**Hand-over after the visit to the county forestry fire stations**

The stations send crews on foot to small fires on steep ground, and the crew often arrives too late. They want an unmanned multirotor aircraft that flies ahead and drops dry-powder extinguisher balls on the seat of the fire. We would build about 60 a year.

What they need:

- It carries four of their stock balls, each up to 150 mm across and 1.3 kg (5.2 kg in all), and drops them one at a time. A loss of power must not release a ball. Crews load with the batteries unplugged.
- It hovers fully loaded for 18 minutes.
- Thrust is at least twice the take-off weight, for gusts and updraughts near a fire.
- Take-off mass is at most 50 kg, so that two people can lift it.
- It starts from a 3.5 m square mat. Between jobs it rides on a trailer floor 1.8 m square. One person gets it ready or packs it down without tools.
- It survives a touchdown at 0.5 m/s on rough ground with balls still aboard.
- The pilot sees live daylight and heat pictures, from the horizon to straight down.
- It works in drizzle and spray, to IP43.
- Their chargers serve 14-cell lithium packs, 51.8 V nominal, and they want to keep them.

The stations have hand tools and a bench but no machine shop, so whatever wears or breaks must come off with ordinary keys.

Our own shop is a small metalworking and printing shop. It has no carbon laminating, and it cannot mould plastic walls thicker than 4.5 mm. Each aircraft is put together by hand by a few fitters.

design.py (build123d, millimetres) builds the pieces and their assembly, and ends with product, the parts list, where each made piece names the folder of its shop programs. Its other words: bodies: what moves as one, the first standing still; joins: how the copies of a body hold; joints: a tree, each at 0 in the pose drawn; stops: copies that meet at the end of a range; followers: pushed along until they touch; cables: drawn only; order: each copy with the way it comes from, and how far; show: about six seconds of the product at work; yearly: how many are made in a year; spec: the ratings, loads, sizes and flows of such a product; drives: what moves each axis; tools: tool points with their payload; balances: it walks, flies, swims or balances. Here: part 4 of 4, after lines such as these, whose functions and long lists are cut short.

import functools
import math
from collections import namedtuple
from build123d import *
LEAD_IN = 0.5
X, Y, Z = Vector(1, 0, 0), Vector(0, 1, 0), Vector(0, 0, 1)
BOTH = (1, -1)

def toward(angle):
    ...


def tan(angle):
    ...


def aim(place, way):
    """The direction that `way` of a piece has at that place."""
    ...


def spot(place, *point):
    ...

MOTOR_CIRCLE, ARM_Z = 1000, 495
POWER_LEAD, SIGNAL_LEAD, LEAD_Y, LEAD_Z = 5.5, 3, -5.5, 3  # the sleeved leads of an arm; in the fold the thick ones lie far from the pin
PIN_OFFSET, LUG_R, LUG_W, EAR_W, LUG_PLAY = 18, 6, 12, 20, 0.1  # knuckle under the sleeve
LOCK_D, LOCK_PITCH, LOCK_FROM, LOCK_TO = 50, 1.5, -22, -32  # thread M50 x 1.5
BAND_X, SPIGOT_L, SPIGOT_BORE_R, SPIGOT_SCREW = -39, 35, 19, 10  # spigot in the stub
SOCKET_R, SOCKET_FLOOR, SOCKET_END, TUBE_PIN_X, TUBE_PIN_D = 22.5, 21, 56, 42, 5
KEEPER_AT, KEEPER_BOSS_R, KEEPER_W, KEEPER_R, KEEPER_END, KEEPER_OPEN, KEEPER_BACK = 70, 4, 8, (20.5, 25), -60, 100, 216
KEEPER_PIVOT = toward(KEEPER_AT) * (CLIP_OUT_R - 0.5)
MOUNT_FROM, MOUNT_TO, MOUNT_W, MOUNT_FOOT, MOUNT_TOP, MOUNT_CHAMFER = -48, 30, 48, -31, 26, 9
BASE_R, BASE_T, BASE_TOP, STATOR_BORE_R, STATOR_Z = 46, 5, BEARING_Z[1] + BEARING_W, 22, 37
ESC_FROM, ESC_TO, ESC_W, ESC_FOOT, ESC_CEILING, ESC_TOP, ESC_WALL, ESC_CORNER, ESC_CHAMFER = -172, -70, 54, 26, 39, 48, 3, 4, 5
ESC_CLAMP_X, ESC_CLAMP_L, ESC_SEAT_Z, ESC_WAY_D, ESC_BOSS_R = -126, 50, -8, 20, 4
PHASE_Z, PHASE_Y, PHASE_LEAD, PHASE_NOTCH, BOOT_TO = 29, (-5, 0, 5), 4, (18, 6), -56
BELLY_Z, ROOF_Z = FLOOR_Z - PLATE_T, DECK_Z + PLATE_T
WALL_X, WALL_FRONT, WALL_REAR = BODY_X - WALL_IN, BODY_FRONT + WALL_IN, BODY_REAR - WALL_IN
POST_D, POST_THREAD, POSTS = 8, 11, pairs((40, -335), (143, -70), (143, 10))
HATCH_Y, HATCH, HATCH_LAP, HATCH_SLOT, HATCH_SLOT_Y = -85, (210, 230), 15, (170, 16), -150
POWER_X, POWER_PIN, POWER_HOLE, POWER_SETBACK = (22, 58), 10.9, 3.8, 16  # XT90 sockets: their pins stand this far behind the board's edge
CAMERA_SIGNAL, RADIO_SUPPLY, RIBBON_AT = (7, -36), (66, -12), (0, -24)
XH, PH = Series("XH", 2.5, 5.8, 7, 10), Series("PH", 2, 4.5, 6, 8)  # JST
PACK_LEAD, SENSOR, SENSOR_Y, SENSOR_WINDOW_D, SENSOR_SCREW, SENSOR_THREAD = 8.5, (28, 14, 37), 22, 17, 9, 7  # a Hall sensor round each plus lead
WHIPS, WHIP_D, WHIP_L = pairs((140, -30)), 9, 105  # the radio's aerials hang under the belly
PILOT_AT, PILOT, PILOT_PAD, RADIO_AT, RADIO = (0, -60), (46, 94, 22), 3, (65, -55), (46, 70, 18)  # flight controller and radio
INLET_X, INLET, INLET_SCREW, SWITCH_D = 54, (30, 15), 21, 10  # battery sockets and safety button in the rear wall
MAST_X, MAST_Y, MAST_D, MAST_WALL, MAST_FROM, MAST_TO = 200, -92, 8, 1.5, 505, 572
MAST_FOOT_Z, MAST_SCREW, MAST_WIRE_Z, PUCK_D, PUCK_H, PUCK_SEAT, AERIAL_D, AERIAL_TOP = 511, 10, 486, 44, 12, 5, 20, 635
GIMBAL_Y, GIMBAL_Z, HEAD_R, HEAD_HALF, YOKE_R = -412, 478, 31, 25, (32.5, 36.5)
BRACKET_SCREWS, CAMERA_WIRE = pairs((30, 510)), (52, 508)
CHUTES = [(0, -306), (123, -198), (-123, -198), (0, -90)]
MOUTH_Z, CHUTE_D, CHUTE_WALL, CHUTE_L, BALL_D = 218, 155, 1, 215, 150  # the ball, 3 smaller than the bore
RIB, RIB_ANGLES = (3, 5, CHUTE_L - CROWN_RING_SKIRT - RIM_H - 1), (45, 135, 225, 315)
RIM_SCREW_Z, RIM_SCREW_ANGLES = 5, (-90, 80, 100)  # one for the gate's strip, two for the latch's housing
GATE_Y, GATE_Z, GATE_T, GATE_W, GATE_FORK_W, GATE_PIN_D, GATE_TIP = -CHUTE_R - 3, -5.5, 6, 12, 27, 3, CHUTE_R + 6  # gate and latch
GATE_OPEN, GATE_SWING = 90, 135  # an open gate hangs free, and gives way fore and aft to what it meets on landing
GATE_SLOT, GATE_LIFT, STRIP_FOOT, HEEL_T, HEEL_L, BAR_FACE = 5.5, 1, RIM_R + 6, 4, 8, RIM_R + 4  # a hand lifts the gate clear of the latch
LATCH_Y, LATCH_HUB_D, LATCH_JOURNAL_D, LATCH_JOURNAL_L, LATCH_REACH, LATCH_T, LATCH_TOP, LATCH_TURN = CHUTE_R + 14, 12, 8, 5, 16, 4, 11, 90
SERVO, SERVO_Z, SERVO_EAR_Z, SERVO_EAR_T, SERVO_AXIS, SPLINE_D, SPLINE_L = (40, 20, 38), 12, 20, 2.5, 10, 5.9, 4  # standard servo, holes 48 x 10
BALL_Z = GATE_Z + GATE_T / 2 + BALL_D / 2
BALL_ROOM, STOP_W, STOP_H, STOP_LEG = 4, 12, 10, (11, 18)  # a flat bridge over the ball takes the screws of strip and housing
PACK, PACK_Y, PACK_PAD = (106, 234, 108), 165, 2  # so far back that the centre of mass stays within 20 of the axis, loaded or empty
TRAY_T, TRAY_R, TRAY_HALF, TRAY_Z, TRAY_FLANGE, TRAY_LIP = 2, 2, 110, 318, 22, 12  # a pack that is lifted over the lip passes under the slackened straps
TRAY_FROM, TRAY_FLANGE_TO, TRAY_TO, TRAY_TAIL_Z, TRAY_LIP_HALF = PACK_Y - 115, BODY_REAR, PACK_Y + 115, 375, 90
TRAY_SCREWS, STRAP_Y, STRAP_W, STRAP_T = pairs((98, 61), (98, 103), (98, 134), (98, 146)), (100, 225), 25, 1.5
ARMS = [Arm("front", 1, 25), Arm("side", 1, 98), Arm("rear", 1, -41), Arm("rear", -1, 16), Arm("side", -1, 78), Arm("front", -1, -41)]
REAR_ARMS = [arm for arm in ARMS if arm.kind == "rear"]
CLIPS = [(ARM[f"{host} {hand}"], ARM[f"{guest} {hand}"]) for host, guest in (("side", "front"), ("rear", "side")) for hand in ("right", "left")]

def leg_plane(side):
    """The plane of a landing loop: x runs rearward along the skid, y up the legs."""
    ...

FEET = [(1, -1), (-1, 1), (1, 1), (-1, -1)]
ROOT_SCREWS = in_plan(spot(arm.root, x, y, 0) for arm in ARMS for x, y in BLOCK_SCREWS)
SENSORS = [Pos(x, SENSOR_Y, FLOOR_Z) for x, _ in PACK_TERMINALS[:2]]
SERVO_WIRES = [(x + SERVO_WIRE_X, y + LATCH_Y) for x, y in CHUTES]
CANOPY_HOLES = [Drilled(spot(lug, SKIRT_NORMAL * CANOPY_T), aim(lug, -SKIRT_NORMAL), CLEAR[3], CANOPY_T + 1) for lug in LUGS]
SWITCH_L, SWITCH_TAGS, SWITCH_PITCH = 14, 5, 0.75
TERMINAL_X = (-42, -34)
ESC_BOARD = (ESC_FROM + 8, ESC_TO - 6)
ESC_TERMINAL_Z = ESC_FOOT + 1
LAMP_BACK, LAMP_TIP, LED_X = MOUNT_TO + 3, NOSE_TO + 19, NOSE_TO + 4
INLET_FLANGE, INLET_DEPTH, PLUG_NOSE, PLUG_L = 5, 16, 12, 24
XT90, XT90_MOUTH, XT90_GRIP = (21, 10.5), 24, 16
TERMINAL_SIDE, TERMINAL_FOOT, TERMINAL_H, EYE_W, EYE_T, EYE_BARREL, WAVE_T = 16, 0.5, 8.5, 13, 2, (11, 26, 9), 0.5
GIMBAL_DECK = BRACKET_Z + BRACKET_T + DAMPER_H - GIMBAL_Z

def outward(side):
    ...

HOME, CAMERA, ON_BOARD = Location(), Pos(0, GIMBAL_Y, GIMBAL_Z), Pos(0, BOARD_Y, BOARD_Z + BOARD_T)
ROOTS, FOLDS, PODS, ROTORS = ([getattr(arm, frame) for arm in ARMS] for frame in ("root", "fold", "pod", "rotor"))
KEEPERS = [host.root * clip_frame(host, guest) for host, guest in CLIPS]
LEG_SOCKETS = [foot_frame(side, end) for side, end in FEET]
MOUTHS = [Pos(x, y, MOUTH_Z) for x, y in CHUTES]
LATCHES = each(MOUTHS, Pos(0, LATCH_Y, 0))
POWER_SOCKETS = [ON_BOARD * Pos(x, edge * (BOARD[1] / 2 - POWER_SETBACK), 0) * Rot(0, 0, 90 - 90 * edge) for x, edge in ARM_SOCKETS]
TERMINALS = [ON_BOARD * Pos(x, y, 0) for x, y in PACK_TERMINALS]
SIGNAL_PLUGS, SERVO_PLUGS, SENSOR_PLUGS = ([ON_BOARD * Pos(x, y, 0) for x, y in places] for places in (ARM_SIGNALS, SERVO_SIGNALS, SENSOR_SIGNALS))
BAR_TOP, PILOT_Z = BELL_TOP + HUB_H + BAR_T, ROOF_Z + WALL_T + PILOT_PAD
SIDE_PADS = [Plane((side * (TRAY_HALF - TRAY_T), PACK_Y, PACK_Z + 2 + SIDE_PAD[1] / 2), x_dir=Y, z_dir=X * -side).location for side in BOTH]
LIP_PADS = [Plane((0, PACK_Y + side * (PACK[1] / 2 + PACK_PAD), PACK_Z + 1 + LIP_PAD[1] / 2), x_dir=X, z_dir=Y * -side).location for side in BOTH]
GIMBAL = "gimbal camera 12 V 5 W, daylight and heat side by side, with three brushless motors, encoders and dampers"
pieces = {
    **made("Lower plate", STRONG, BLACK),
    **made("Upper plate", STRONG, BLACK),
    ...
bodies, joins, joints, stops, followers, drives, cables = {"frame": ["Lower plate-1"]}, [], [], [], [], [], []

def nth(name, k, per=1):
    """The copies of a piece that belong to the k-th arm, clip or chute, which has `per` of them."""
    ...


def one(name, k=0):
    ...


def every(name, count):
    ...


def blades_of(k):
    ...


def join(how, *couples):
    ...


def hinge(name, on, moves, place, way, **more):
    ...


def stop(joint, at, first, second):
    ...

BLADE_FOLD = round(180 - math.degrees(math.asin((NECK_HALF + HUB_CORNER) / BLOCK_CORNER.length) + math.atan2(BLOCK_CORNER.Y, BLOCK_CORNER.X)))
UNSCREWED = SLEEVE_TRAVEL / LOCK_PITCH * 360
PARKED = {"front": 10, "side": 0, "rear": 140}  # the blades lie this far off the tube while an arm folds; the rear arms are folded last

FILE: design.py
for k, arm in enumerate(ARMS):
    link, rotor, sleeve, fold, lock = (f"{arm.name} {word}" for word in ("arm", "rotor", "sleeve", "fold", "lock"))
    stub_k, tube_k = f"Stub {arm.name}-1", f"Tube {arm.name}-1"
    bodies[link] = [tube_k, *[one(name, k) for name in ("Fold outer", "Fold pin", "Tube pin", "Motor mount", "Lamp lens", "Lamp board", "Motor base", "Stator",
                                                        "Bearing spring", "ESC case", "ESC board", "Lead boot", "ESC potting", "ESC tray", "ESC cap")],
                    *[copy for name, per in (("Pinch screw", 2), ("Mount screw", 2), ("Lamp screw", 2), ("Motor screw", 4), ("Bearing outer", 2), ("ESC screw", 4))
                      for copy in nth(name, k, per)]]
    bodies[sleeve] = [one("Lock sleeve", k)]
    bodies[rotor] = [*[one(name, k) for name in ("Motor bell", "Magnet ring", "Motor shaft", "Race spacer", "Shaft washer", "Shaft screw", "Blade hub", "Blade bar")],
                     *nth("Bearing inner", k, 2), *nth("Hub screw", k, 4), *nth("Blade post", k, 2), *nth("Blade washer", k, 4), *nth("Blade spring", k, 2),
                     *nth("Blade bolt", k, 2)]
    join("glue", (stub_k, one("Root block", k)), (one("Fold inner", k), stub_k), (tube_k, one("Fold outer", k)), (one("Stator", k), one("Motor base", k)),
         (one("Magnet ring", k), one("Motor bell", k)), *[(one(name, k), one("ESC case", k)) for name in ("ESC board", "Lead boot", "ESC potting")])
    join("press", (one("Fold bush", k), one("Fold inner", k)), (one("Fold pin", k), one("Fold outer", k)), (one("Tube pin", k), one("Fold outer", k)),
         (one("Arm bung", k), stub_k), (one("Motor shaft", k), one("Motor bell", k)), (one("Bearing outer", 2 * k), one("Motor base", k)),
         *[(ring, one("Motor shaft", k)) for ring in nth("Bearing inner", k, 2)], *[(post, one("Blade hub", k)) for post in nth("Blade post", k, 2)],
         *[(dowel, one("Root block", k)) for n in (k, len(ARMS) + k) for dowel in nth("Root dowel", n, 2)])
    join("clamp", (one("Motor mount", k), tube_k), (one("ESC cap", k), tube_k))
    parked = arm.heading + PARKED[arm.kind] * arm.hand
    first = {lock: UNSCREWED, rotor: (parked - arm.blade_angle) * (1 if arm.anticlockwise else -1) % 180}
    first |= {f"{host.name} keeper": KEEPER_OPEN for host, guest in CLIPS if guest is arm}
    hinge(fold, "frame", link, arm.fold * Pos(0, PIN_OFFSET, 0), Z, range=[0, arm.fold_angle], after=first, holds_by=[one("Lock sleeve", k), one("Fold outer", k)])
    stop(fold, 0, one("Fold outer", k), one("Fold inner", k))
    if arm in REAR_ARMS:
        pin = one("Stop pin", REAR_ARMS.index(arm))
        bodies[link].append(pin)
        join("press", (pin, one("Fold outer", k)))
        stop(fold, arm.fold_angle, pin, one("Fold inner", k))
    else:
        stop(fold, arm.fold_angle, tube_k, next(f"Clip {host.name}-1" for host, guest in CLIPS if guest is arm))
    joints.append({"name": lock, "type": "screw", "on": "frame", "moves": sleeve, "at": arm.fold.position, "axis": aim(arm.fold, X), "pitch": LOCK_PITCH,
                   "range": [0, UNSCREWED], "comes_out": True, "holds_by": [one("Lock sleeve", k), one("Fold seal", k)]})
    stop(lock, 0, one("Lock sleeve", k), one("Fold outer", k))
    hinge(rotor, link, rotor, arm.pod * Pos(0, 0, STATOR_Z), Z if arm.anticlockwise else -Z)
    drives.append({"joint": rotor, "by": [one("Stator", k), one("Magnet ring", k)], "rated": 4.5, "peak": 10, "speed": 4200 * 6, "brake": False})
    for n, (copy, place) in enumerate(zip(blades_of(k), arm.blades)):
        blade = f"{arm.name} blade {n + 1}"
        bodies[blade] = [copy, one("Blade bush", 2 * k + n)]
        hinge(blade, rotor, blade, place, Z, range=[-BLADE_FOLD, BLADE_FOLD], holds_by=[nth("Blade washer", 2 * k + n, 2)[1], copy])
        for side in BOTH:
            stop(blade, side * BLADE_FOLD, copy, one("Blade hub", k))

for k, (host, guest) in enumerate(CLIPS):
    keeper, clip = f"{host.name} keeper", f"Clip {host.name}-1"
    bodies[keeper] = [one("Clip keeper", k)]
    join("crimp", *[(nut, f"Stub {host.name}-1") for nut in nth("Clip nut", k, 2)])  # a set rivet nut bulges inside the stub
    hinge(keeper, "frame", keeper, KEEPERS[k] * Pos(KEEPER_PIVOT), Z, range=[0, KEEPER_BACK], holds_by=[one("Clip keeper", k), clip])
    for at in (0, KEEPER_BACK):
        stop(keeper, at, one("Clip keeper", k), clip)

# A gate falls open under its ball once the latch has turned away. To load, with the packs unplugged, one hand pushes the ball up
# and shuts the gate, and the other thumb turns the latch back by its lever.
DROP, GATE_LIFTED = MOUTH_Z - 10, -round(math.degrees(GATE_LIFT / (GATE_TIP - GATE_Y)), 2)
for k, mouth in enumerate(MOUTHS):
    latch, gate, ball = (f"{word} {k + 1}" for word in ("latch", "gate", "drop"))
    bodies[latch] = [one(name, k) for name in ("Latch", "Servo output", "Latch screw")]
    bodies[gate] = [one("Gate", k), one("Gate pin", k)]
    bodies[ball] = [one("Extinguisher", k)]
    join("glue", (one("Mouth ring", k), one("Chute", k)), (one("Top ring", k), one("Chute", k)), *[(rib, one("Chute", k)) for rib in nth("Chute rib", k, 4)])
    # The latch's screw draws it onto the servo's spline, whose teeth cut into it; they are not drawn
    join("press", (one("Gate pin", k), one("Gate", k)), (one("Latch", k), one("Servo output", k)))
    hinge(latch, "frame", latch, LATCHES[k], Z, range=[0, LATCH_TURN])
    drives.append({"joint": latch, "by": [one("Servo case", k), one("Servo output", k)], "rated": 0.7, "peak": 2, "speed": 300, "brake": False})
    hinge(gate, "frame", gate, mouth * Pos(0, GATE_Y, GATE_Z), -X, range=[GATE_LIFTED, GATE_SWING], after={latch: LATCH_TURN}, holds_by=[one("Gate", k), one("Latch", k)])
    stop(gate, GATE_LIFTED, one("Gate", k), one("Latch housing", k))
    stop(gate, GATE_SWING, one("Gate", k), one("Gate strip", k))
    joints.append({"name": ball, "type": "slide", "on": "frame", "moves": ball, "at": spot(mouth, 0, 0, BALL_Z), "axis": -Z, "range": [-BALL_ROOM, DROP], "comes_out": True})
    stop(ball, -BALL_ROOM, one("Extinguisher", k), one("Ball stop", k))
    followers.append({"joint": ball, "between": [one("Extinguisher", k), one("Gate", k)], "toward": 1})

bodies["pan"] = ["Gimbal rotor-1", "Pan arm-1", "Gimbal stator-2"]
bodies["roll"] = ["Gimbal rotor-2", "Roll yoke-1", "Gimbal stator-3"]
bodies["tilt"] = ["Gimbal rotor-3", "Camera head-1", "Camera window-1", "Thermal window-1"]
for k, (on, moves, way, span) in enumerate((("frame", "pan", Z, [-90, 90]), ("pan", "roll", Y, [-35, 35]), ("roll", "tilt", X, [-25, 90]))):
    hinge(f"camera {moves}", on, moves, CAMERA, way, range=span)
    drives.append({"joint": f"camera {moves}", "by": [one("Gimbal stator", k), one("Gimbal rotor", k)], "rated": 0.03, "peak": 0.06, "speed": 90, "brake": False})

BOARD_PARTS = [*every("Power socket", 6), *every("Pack terminal", 4), *every("Signal plug", 6), *every("Servo plug", 4), *every("Sensor plug", 2),
               "Camera plug-1", "Radio plug-1", "Harness plug-1"]
PADS = ["Battery pad-1", *every("Side pad", 2), *every("Lip pad", 2)]
join("press", *[(nut, sheet) for name, count, sheet in (("Hatch nut", 4, "Upper plate-1"), ("Board post", 4, "Lower plate-1"), ("Tray nut", len(TRAY_SCREWS), "Battery tray-1"),
                                                        ("Carrier nut", 6, "Carrier-1")) for nut in every(name, count)],
     *zip(every("Power plug", 6), every("Power socket", 6)), *zip(every("Battery plug", 2), every("Battery socket", 2)))
join("solder", *[(copy, "Distribution board-1") for copy in BOARD_PARTS])
# Polyurethane sealant beds the walls on the floor, and closes their gaps to the root blocks and side stubs; its beads are not drawn
join("glue", *[(wall, "Lower plate-1") for wall in ("Front wall-1", "Rear wall-1", *every("Side wall", 2))], ("Canopy seal-1", "Upper plate-1"))
join("glue", ("Controller pad-1", "Hatch-1"), ("Flight controller-1", "Controller pad-1"), ("Radio-1", "Hatch-1"), *[(pad, "Battery tray-1") for pad in PADS],
     *zip(every("Mast", 2), every("Mast foot", 2)), *zip(every("GNSS receiver", 2), every("Mast", 2)))
join("snap", *[(copy, "Camera bracket-1") for copy in every("Damper", 4)], *[(copy, "Lower plate-1") for copy in every("Grommet", 4)], ("Grommet-5", "Carrier-1"),
     *zip(every("Wall grommet", 4), (*every("Side wall", 2), "Front wall-1", "Front wall-1")))
join("tie", *[(strap, "Battery tray-1") for strap in every("Strap", 2)])


# ---------------------------------------------------------------- electrics
# 51.8 V rail (58.8 V charged): two 14S packs in parallel, each with a 300 A fuse, 6 AWG leads, a QS8 anti-spark socket and cable eyes on 250 A terminals.
#   Loaded hover takes 110 A (18 minutes); six rotors at full thrust take 100 A each, 300 A a pack, which all of that path bears for 10 s at least.
#   A Hall sensor on each pack's plus lead lets the flight controller count the charge and hold longer bursts to 400 A, which lifts 2.3 times the weight.
#   Braking lifts the rail to 61 V; two suppressor diodes clamp its spikes under the 100 V that the converters bear.
#   Each rotor motor: its own potted controller board in the pod (60 A, 150 A for 30 s), two 10 AWG leads from an XT90 plug, three phase leads, and a signal lead
#   (command and telemetry, each with its ground) by way of the board. The controllers read the rotor's angle from the windings and brake electrically. Each feeds its lamp with 12 V, 0.25 A.
#   The supply comes in by the QS8 sockets alone; an XT90 carries one rotor's share, 18 A in hover and 39 A at the motor's rated 2,000 W.
#   An arm's leads wear braided sleeves. Each has its own slim plug at the pod, and is drawn outward through stub, fold and tube before the bung and the controller go on.
#   The plugs at controller, stator, lamp, camera and radio are drawn as part of those units
# Two 12 V rails, each with its own fused step-down converter on the board, 1 A: gimbal camera with its three motors and encoders (0.4 A); radio (0.5 A).
#   The flight controller steers the gimbal by way of the board; an Ethernet lead takes both pictures straight to the radio, and two coax leads feed its aerials.
# Two 5 V rails, each with its own fused converter, 1 A, one on each input of the flight controller (0.6 A), which feeds both GNSS receivers (0.1 A each).
#   Either keeps the aircraft flying; each also feeds one current sensor (0.02 A).
# 5 V servo rail: its own fused converter, 2.4 A: the four release servos, one moving at a time (2 A stalled).
# Plugs on the board: XH 2-way radio, 3-way servos, 4-way motor controllers, 5-way camera, 20-way flight controller; PH 3-way current sensors.
# The safety button goes to the flight controller and cuts every motor signal, as does the radio's stop switch; pulling the battery plugs isolates the aircraft.
def lead(d, colour, *way):
    """A cable along straight runs between (body, point) corners, each rounded to four diameters, or to what its runs have room for."""
    way = [(body, Vector(point)) for body, point in way]
    runs = [(b - a).normalized() for (_, a), (_, b) in zip(way, way[1:])]
    through = [[*way[0], runs[0]]]
    turns = [0, *[tan(before.get_angle(after) / 2) for before, after in zip(runs, runs[1:])], 0]
    room = [((b - a).length - 0.5) / (p + q) if p + q else math.inf for (_, a), (_, b), p, q in zip(way, way[1:], turns, turns[1:])]
    for (body, corner), before, after, turn, *radii in zip(way[1:], runs, runs[1:], turns[1:], room, room[1:]):
        reach = min(4 * d, *radii) * turn
        through += [[body, corner - before * reach, before], [body, corner + after * reach, after]] if reach > 0.3 else [[body, corner, after]]
    cables.append({"d": d, "finish": f"{colour} rubber", "through": through + [[*way[-1], runs[-1]]]})


def on(body, *points):
    return [(body, point) for point in points]


def from_plug(place, height, series=XH):
    top = spot(place, 0, 0, series.height)
    return top, (top.X, top.Y, height)


def to_radio(x, height):
    """Up through the slot in the hatch and into the radio's front end."""
    return (x, HATCH_SLOT_Y, height), (x, HATCH_SLOT_Y, TERMINAL_Z - 2), (x, RADIO_AT[1] - RADIO[1] / 2, TERMINAL_Z - 2)


def to_camera(side):
    """Out through a grommet in the front wall and into that side of the gimbal's cover."""
    (x, z), deck = CAMERA_WIRE, GIMBAL_Z + GIMBAL_DECK + 7
    return [(side * a, b, c) for a, b, c in ((x + 3, -290, z), (x, WALL_FRONT + 10, z), (x, GIMBAL_Y + 30, z), (x, GIMBAL_Y + 8, deck), (23, GIMBAL_Y + 8, deck))]


def along_arm(arm, y, z):
    """From inside the body through stub and fold, at (y, z) of the fold's bore, and on in a loose twist that is the slack for folding."""
    start, end = arm.split + SOCKET_END + 15, arm.length + ESC_FROM - 25
    twist = 900 + (90 - arm.roll) % 360
    steps, bearing = round(twist / 60), arm.roll + math.degrees(math.atan2(z, y))
    slack = [spot(arm.root * Rot(bearing + twist * n / steps, 0, 0), start + (end - start) * n / steps, TWIST_R, 0) for n in range(1, steps)]
    return [*on("frame", spot(arm.fold, -arm.split - 75, y, z), spot(arm.fold, BAND_X, y, z)), *on(f"{arm.name} arm", spot(arm.fold, SOCKET_END, y, z), *slack)]


TWIST_R = 13
LOOM_Z, TERMINAL_Z = 512, PILOT_Z + 11
for k, arm in enumerate(ARMS):
    link, socket = f"{arm.name} arm", POWER_SOCKETS[k]
    for side, colour in zip(BOTH, ("red", "black")):
        plug = [spot(socket, side * POWER_PIN / 2, XT90_MOUTH + XT90_GRIP + run, XT90[1] / 2) for run in (0, 45 if arm.kind == "front" else 14)]
        lead(POWER_LEAD, colour, *on("frame", *plug), *along_arm(arm, LEAD_Y, side * LEAD_Z),
             *on(link, *[spot(arm.pod, x, side * 3, z) for x, z in ((ESC_FROM - 10, -8), (ESC_CLAMP_X, -8), (ESC_CLAMP_X, ESC_TERMINAL_Z))]))
    lead(SIGNAL_LEAD, "white", *on("frame", *from_plug(SIGNAL_PLUGS[k], LOOM_Z - 10)), *along_arm(arm, -LEAD_Y, 0),
         *on(link, *[spot(arm.pod, x, 0, z) for x, z in ((ESC_FROM - 10, 2), (ESC_CLAMP_X - 5.5, 2), (ESC_CLAMP_X - 5.5, ESC_TERMINAL_Z))]))
    lead(2.5, "black", *on(link, *[spot(arm.pod, x, 0, z) for x, z in ((ESC_CLAMP_X + 5.5, ESC_TERMINAL_Z), (ESC_CLAMP_X + 5.5, 0), (LED_X, 0))]))
    for y in PHASE_Y:
        lead(PHASE_LEAD, "black", *on(link, spot(arm.pod, ESC_BOARD[1], y, PHASE_Z), spot(arm.pod, TERMINAL_X[0], y, PHASE_Z)))

# Both packs and both sockets are alike, with plus on the right, so the left minus lead crosses under its plus lead
for k, hand in enumerate(BOTH):
    for side, colour, terminal in zip(BOTH, ("red", "black"), TERMINALS[k::2]):
        x, plug_end = hand * INLET_X + side * 7, WALL_REAR + INLET_FLANGE + PLUG_L
        eye = spot(terminal, 0, EYE_BARREL[1], TERMINAL_H + EYE_BARREL[2] / 2)
        rise = [(x + 11, 95, eye.Z - 3), (x, 124, ARM_Z)] if hand == side == -1 else [(x, 110, ARM_Z)]
        lead(PACK_LEAD, colour, *on("frame", eye, (eye.X, SENSOR_Y + 25, eye.Z), *rise, (x, WALL_REAR - INLET_DEPTH, ARM_Z)))
        lead(PACK_LEAD, colour, *on("frame", (x, plug_end, ARM_Z), (x, plug_end + 45, ARM_Z), (x, TRAY_TO + 45, 455), (x, TRAY_TO + 45, 380), (x, PACK_Y + PACK[1] / 2, 380)))
    sensor_top = spot(SENSORS[k], 0, 0, SENSOR[2])
    lead(3, "grey", *on("frame", *from_plug(SENSOR_PLUGS[k], LOOM_Z, PH), (sensor_top.X, SENSOR_Y, LOOM_Z), sensor_top))
    x = RADIO_AT[0] + 8 + hand * 5
    lead(3, "black", *on("frame", (*WHIPS[k], BELLY_Z + SWITCH_L), (*WHIPS[k], LOOM_Z + 12), (hand * 100, HATCH_SLOT_Y - 25, LOOM_Z + 12), *to_radio(x, LOOM_Z + 12)))
    x, beside = hand * 15, hand * (MAST_X + 1.5 * MAST_D)
    lead(3, "black", *on("frame", (beside, MAST_Y, MAST_TO - 4), (beside, MAST_Y, MAST_WIRE_Z), (hand * 120, MAST_Y, MAST_WIRE_Z), (hand * 90, MAST_Y, LOOM_Z + 6),
                         (x, HATCH_SLOT_Y, LOOM_Z + 6), (x, HATCH_SLOT_Y, TERMINAL_Z), (x, PILOT_AT[1] - PILOT[1] / 2, TERMINAL_Z)))

for k, (x, y) in enumerate(SERVO_WIRES):
    for core, colour in ((-1.5, "orange"), (0, "red"), (1.5, "brown")):
        lead(1.4, colour, *on("frame", *from_plug(SERVO_PLUGS[k] * Pos(core, 0, 0), ARM_Z), (x + core, y, ARM_Z), (x + core, y, MOUTH_Z + SERVO_Z + SERVO[2])))

harness_top, pilot_rear = spot(ON_BOARD, *RIBBON_AT, XH.height), PILOT_AT[1] + PILOT[1] / 2
lead(5, "grey", *on("frame", harness_top, harness_top + Z * 16, (0, HATCH_SLOT_Y, LOOM_Z + 8), (0, HATCH_SLOT_Y, TERMINAL_Z + 3), (0, PILOT_AT[1] - PILOT[1] / 2, TERMINAL_Z + 3)))
lead(3, "black", *on("frame", *from_plug(ON_BOARD * Pos(CAMERA_SIGNAL), CAMERA_WIRE[1]), *to_camera(1)))
lead(3, "black", *on("frame", *to_camera(-1)[::-1], *to_radio(RADIO_AT[0] - 7, LOOM_Z + 6)))  # video
lead(3, "black", *on("frame", *from_plug(ON_BOARD * Pos(RADIO_SUPPLY), LOOM_Z - 5), *to_radio(RADIO_AT[0] - 17, LOOM_Z + 6)))
lead(3, "black", *on("frame", *[(x, y, TERMINAL_Z - 2) for x, y in ((12, pilot_rear), (12, pilot_rear + 20), (55, pilot_rear + 20), (55, RADIO_AT[1] + RADIO[1] / 2))]))
for side, colour in zip(BOTH, ("red", "black")):
    lead(1.6, colour, *on("frame", *[(2 * side, y, z) for y, z in ((WALL_REAR - SWITCH_L - SWITCH_TAGS, ARM_Z), (95, ARM_Z), (95, TERMINAL_Z), (pilot_rear, TERMINAL_Z))]))


# ---------------------------------------------------------------- order of assembly
def put(what, way=None, travel=40):
    return {"put": what if isinstance(what, list) else [what], **({"from": way, "travel": travel} if way else {})}


def group(name, *steps):
    return {"group": name, "steps": list(steps)}


def from_both_sides(name, k, place):
    return [put(copy, aim(place, Y * side), 15) for copy, side in zip(nth(name, k, 2), BOTH)]


def build_arm(k, arm):
    out, pin, mine = aim(arm.root, X), aim(arm.fold, Z), lambda name: one(name, k)
    bearing = [[one("Bearing outer", 2 * k + n), one("Bearing inner", 2 * k + n)] for n in range(2)]
    return [group(f"bell {k + 1}", put(mine("Motor bell")), put(mine("Magnet ring"), -Z, 30), put(mine("Motor shaft"), Z, 50), put(bearing[1], -Z, 35), put(mine("Race spacer"), -Z, 30)),
            group(f"motor {k + 1}", put(mine("Motor base")), put(mine("Bearing spring"), Z, 15), put(mine("Stator"), Z, 35), put(f"@bell {k + 1}", Z, 40),
                  put(bearing[0], -Z, 15), put(mine("Shaft washer"), -Z, 10), put(mine("Shaft screw"), -Z, 20)),
            group(f"controller {k + 1}", put(mine("ESC case")), put(mine("ESC board"), -Z, 20), put(mine("Lead boot"), -Z, 10), {"put": [mine("ESC potting")], "in_place": "poured"}),
            group(f"arm {k + 1}", put(mine("Fold inner")), put(mine("Fold bush"), pin, 30), put(mine("Fold seal"), out, 45), put(mine("Fold outer"), out, 30),
                  put(mine("Fold pin"), pin, 35), *[put(one("Stop pin", n), pin, 40) for n, rear in enumerate(REAR_ARMS) if rear is arm],
                  put(f"Stub {arm.name}-1", -out, 40), *from_both_sides("Spigot screw", k, arm.fold), put(mine("Arm bung"), -out, 15),
                  *[step for n, (host, _) in enumerate(CLIPS) if host is arm for step in from_both_sides("Clip nut", n, arm.root)],
                  put(f"Tube {arm.name}-1", out, 40), put(mine("Tube pin"), pin, 50), put(mine("Lock sleeve"), out, arm.length), put(mine("Motor mount"), out, 85),
                  *from_both_sides("Mount screw", k, arm.pod), put(nth("Pinch screw", k, 2), aim(arm.pod, Y), 40),
                  put([mine("Lamp lens"), mine("Lamp board")], out, 20), *from_both_sides("Lamp screw", k, arm.pod),
                  put(f"@motor {k + 1}", Z, 15), put(nth("Motor screw", k, 4), -Z, 55), put(mine("ESC tray"), Z, 30), put(f"@controller {k + 1}", Z, 30),
                  put(mine("ESC cap"), -Z, 25), put(nth("ESC screw", k, 4), -Z, 60)),
            put(f"@arm {k + 1}", out, 60)]


def build_chute(k):
    mine = lambda name: one(name, k)
    return [group(f"release {k + 1}", put(mine("Latch housing")), {"put": [mine("Latch")], "path": [Z * (LATCH_JOURNAL_L + LEAD_IN), Y * 40]},
                  {"put": [mine("Servo case"), mine("Servo output")], "path": [Z * 15, Y * 30]}, put(nth("Servo screw", k, 4), Z, 35), put(mine("Latch screw"), -Z, 30)),
            group(f"chute {k + 1}", put(mine("Chute")), put(mine("Ball stop"), Z, 90), put(mine("Mouth ring"), -Z, 20), put(mine("Gate strip"), -Y, 15),
                  put([mine("Strip bolt"), mine("Strip screw")], -Y, 20), put(mine("Top ring"), Z, 15),
                  *[put(rib, toward(angle), 10) for rib, angle in zip(nth("Chute rib", k, 4), RIB_ANGLES)],
                  put(mine("Extinguisher"), -Z, 165), put(mine("Gate"), Y, 20), put(mine("Gate pin"), X, 30), put(f"@release {k + 1}", Y, 45),
                  *[put(screw, toward(angle), 35) for screw, angle in zip(nth("Housing screw", k, 2), RIM_SCREW_ANGLES[1:])], put(nth("Housing bolt", k, 2), Y, 20))]


def build_block(k):
    return [group(f"block {k + 1}", put(one("Root block", k)), put(nth("Root dowel", k, 2), -Z, 10), put(nth("Root dowel", len(ARMS) + k, 2), Z, 10)), put(f"@block {k + 1}", Z, 20)]


def build_loop(k, side):
    steps = [put(one("Landing loop", k))]
    for n, foot in enumerate(FEET):
        if foot[0] == side:
            steps += [put(one("Leg socket A" if n < 2 else "Leg socket B", n % 2), aim(LEG_SOCKETS[n], Z), 40),
                      put(one("Leg bolt", n), outward(side), 55), put(one("Leg nut", n), -outward(side), 10)]
    return [group(f"loop {k + 1}", *steps), {"put": [f"@loop {k + 1}"], "path": [Z * -1, X * side * 150]}]


def fit_blades(k):
    washers = nth("Blade washer", k, 4)
    blades = [put([copy, one("Blade bush", 2 * k + n)], Z, 35) for n, copy in enumerate(blades_of(k))]
    return [group(f"propeller {k + 1}", put(one("Blade hub", k)), put(nth("Blade post", k, 2), -Z, 30), put(washers[::2], Z, 25),
                  *blades, put(washers[1::2], Z, 20), put(nth("Blade spring", k, 2), Z, 20),
                  put(one("Blade bar", k), Z, 20), put(nth("Blade bolt", k, 2), Z, 15)),
            put(f"@propeller {k + 1}", Z, 20), put(nth("Hub screw", k, 4), Z, 35)]


def fit_clip(k, host):
    return [group(f"clip {k + 1}", put(f"Clip {host.name}-1"), put(one("Clip keeper", k), aim(KEEPERS[k], X), 30), put(one("Keeper screw", k), aim(KEEPERS[k], Z), 25)),
            put(f"@clip {k + 1}", Z, 40), *from_both_sides("Clip screw", k, host.root)]


GIMBAL_PARTS = [name for name, piece in pieces.items() if piece.get("bought") == GIMBAL]
GIMBAL_COUNT = {"Damper": 4, "Gimbal stator": 3, "Gimbal rotor": 3}
PLATE_SCREWS = len(ROOT_SCREWS + POSTS)
order = [
    put("Lower plate-1"), put(every("Board post", 4), -Z, 15), put(every("Grommet", 4), Z, 10),
    *[step for k in range(6) for step in build_block(k)], put(every("Frame post", 6) + every("Current sensor", 2), Z, 20),
    put(every("Lower screw", PLATE_SCREWS) + every("Sensor screw", 4), -Z, 15), put(every("Link aerial", 2), -Z, 20), put(every("Aerial nut", 2), Z, 20),
    group("nose", put("Front wall-1"), put(nth("Wall grommet", 1, 2), -Y, 10), put("Camera bracket-1", -Y, 20), put(every("Bracket screw", 2), -Y, 15), put(every("Bracket nut", 2), Y, 10)),
    group("tail", put("Rear wall-1"), put(every("Battery socket", 2), Y, 25), put(every("Socket screw", 4), -Y, 15), put("Safety button-1", Y, 25),
          put("Button nut-1", -Y, 20)),
    put("@nose", Z, 90), put("@tail", Z, 90),
    *[step for k, side in enumerate(BOTH) for step in (
        group(f"flank {k + 1}", put(one("Side wall", k)), put([one("Mast foot", k), one("Wall grommet", k)], X * side, 15), put(nth("Foot screw", k, 2), X * -side, 15)),
        put(f"@flank {k + 1}", Z, 90))],
    *[step for k, arm in enumerate(ARMS) for step in build_arm(k, arm)], put(nth("Stub screw", 0, 6), -Z, 25),
    put(every("Leg pillar", 4), Z, 80),
    *[step for k in range(4) for step in build_chute(k)],
    group("dispenser", put("Carrier-1"), put(every("Carrier nut", 6), -Z, 10), put("Grommet-5", Z, 10), *[put(f"@chute {k + 1}", -Z, 10) for k in range(4)],
          put(every("Ring screw", 12), Z, 15), put(every("Spacer", 6), Z, 10)),
    put("@dispenser", -Z, 450), put(every("Spacer screw", 6), Z, 80),
    group("tray", put("Battery tray-1"), put(every("Tray nut", len(TRAY_SCREWS)), -Z, 10), *[{"put": [pad], "path": [aim(place, Z) * 30, Z * 15, Y * 260]} for pad, place in zip(PADS[1:], SIDE_PADS + LIP_PADS)],
          {"put": PADS[:1], "path": [Z * 40, Y * 250]}),
    put("@tray", -Z, 460), put(every("Tray screw", len(TRAY_SCREWS)), Z, 80),
    group("board", put("Distribution board-1"), put(BOARD_PARTS, Z, 15)),
    put("@board", Z, 80), put(every("Board screw", 4), Z, 70), *[put(every(name, 4), Z, 70) for name in ("Cable eye", "Eye washer", "Eye screw")],
    *[{"put": [one("Power plug", k)], "path": [aim(place, Y) * (PLUG_NOSE + 2), Z * 70]} for k, place in enumerate(POWER_SOCKETS)],
    group("roof", put("Upper plate-1"), put(every("Hatch nut", 4), -Z, 10), put(every("Canopy lug", 6), Z, 15), put(every("Lug screw", 6), -Z, 15),
          put("Canopy seal-1", -Z, 10)),
    put("@roof", Z, 60), put(every("Upper screw", PLATE_SCREWS), Z, 15), put(nth("Stub screw", 1, 6), Z, 25),
    *[step for k, side in enumerate(BOTH) for step in build_loop(k, side)], put(every("Leg washer", 4), Z, 10), put(every("Leg screw", 4), Z, 105),
    put("Hatch-1", Z, 20), put(every("Hatch screw", 4), Z, 15), put(["Controller pad-1", "Radio-1"], Z, 20), put("Flight controller-1", Z, 30),
    put([copy for name in GIMBAL_PARTS for copy in every(name, GIMBAL_COUNT.get(name, 1))], -Y, 100),
    *[step for k, (host, _) in enumerate(CLIPS) for step in fit_clip(k, host)],
    put("Canopy-1", Z, 90), *[put(one("Canopy screw", k), -hole.along, 15) for k, hole in enumerate(CANOPY_HOLES)],
    put(every("Mast", 2), Z, 30), put(every("GNSS receiver", 2), Z, 15), put("Aerial-1", Z, 15),
    *[step for k in range(6) for step in fit_blades(k)],
    *[{"put": [copy], "path": [Z * (TRAY_LIP - TRAY_T - PACK_PAD + LEAD_IN), Y * 260]} for copy in every("Battery", 2)], {"put": every("Strap", 2), "in_place": "tied"}, put(every("Battery plug", 2), Y, 20),
]


def rotors(turns):
    return {f"{arm.name} rotor": 360 * turns for arm in ARMS}

product = {
    "name": "Firefighting hexacopter",
    "yearly": 60,
    "pieces": pieces, "bodies": bodies, "joins": joins, "joints": joints, "stops": stops, "followers": followers, "drives": drives, "cables": cables, "order": order,
    "balances": True,
    "tools": [{"on": "Carrier-1", "at": [0, CHUTES[1][1], MOUTH_Z], "payload_kg": 5.2}],
    "show": [{"move": {**rotors(2), "camera pan": 40, "camera roll": 20}, "seconds": 1.2, "steady": True},
             {"move": {**rotors(4), "camera pan": 0, "camera roll": 0, "camera tilt": 80}, "seconds": 1.2, "steady": True},
             {"move": {**rotors(5), "latch 1": LATCH_TURN}, "seconds": 0.6, "steady": True},
             *[{"move": {**rotors(5 + k), f"gate {k}": GATE_OPEN, f"latch {k + 1}": LATCH_TURN}, "seconds": 0.6, "steady": True} for k in (1, 2, 3)],
             {"move": {**rotors(9), "gate 4": GATE_OPEN, "camera tilt": 45}, "seconds": 0.6, "steady": True}],
    # IP43: canopy, seal, bungs and grommets keep spray off the varnished boards. The tops of the walls only lie under the canopy's skirt, and the arms are not sealed
    "spec": {"grams": 41000, "volts": 51.8, "watts": 5700, "ip": 43, "run_hours": 0.3,
             "loads": [{"on": "Motor mount-2", "newtons": 226, "way": [0, 0, 1], "at": spot(PODS[1], 0, 0, MOUNT_TOP)},
                       {"on": "Landing loop-1", "newtons": 1350, "way": [0, 0, 1], "at": spot(leg_plane(1).location, 0, 0, 0)}]},  # full thrust; a touchdown at 0.5 m/s, 6 g
}
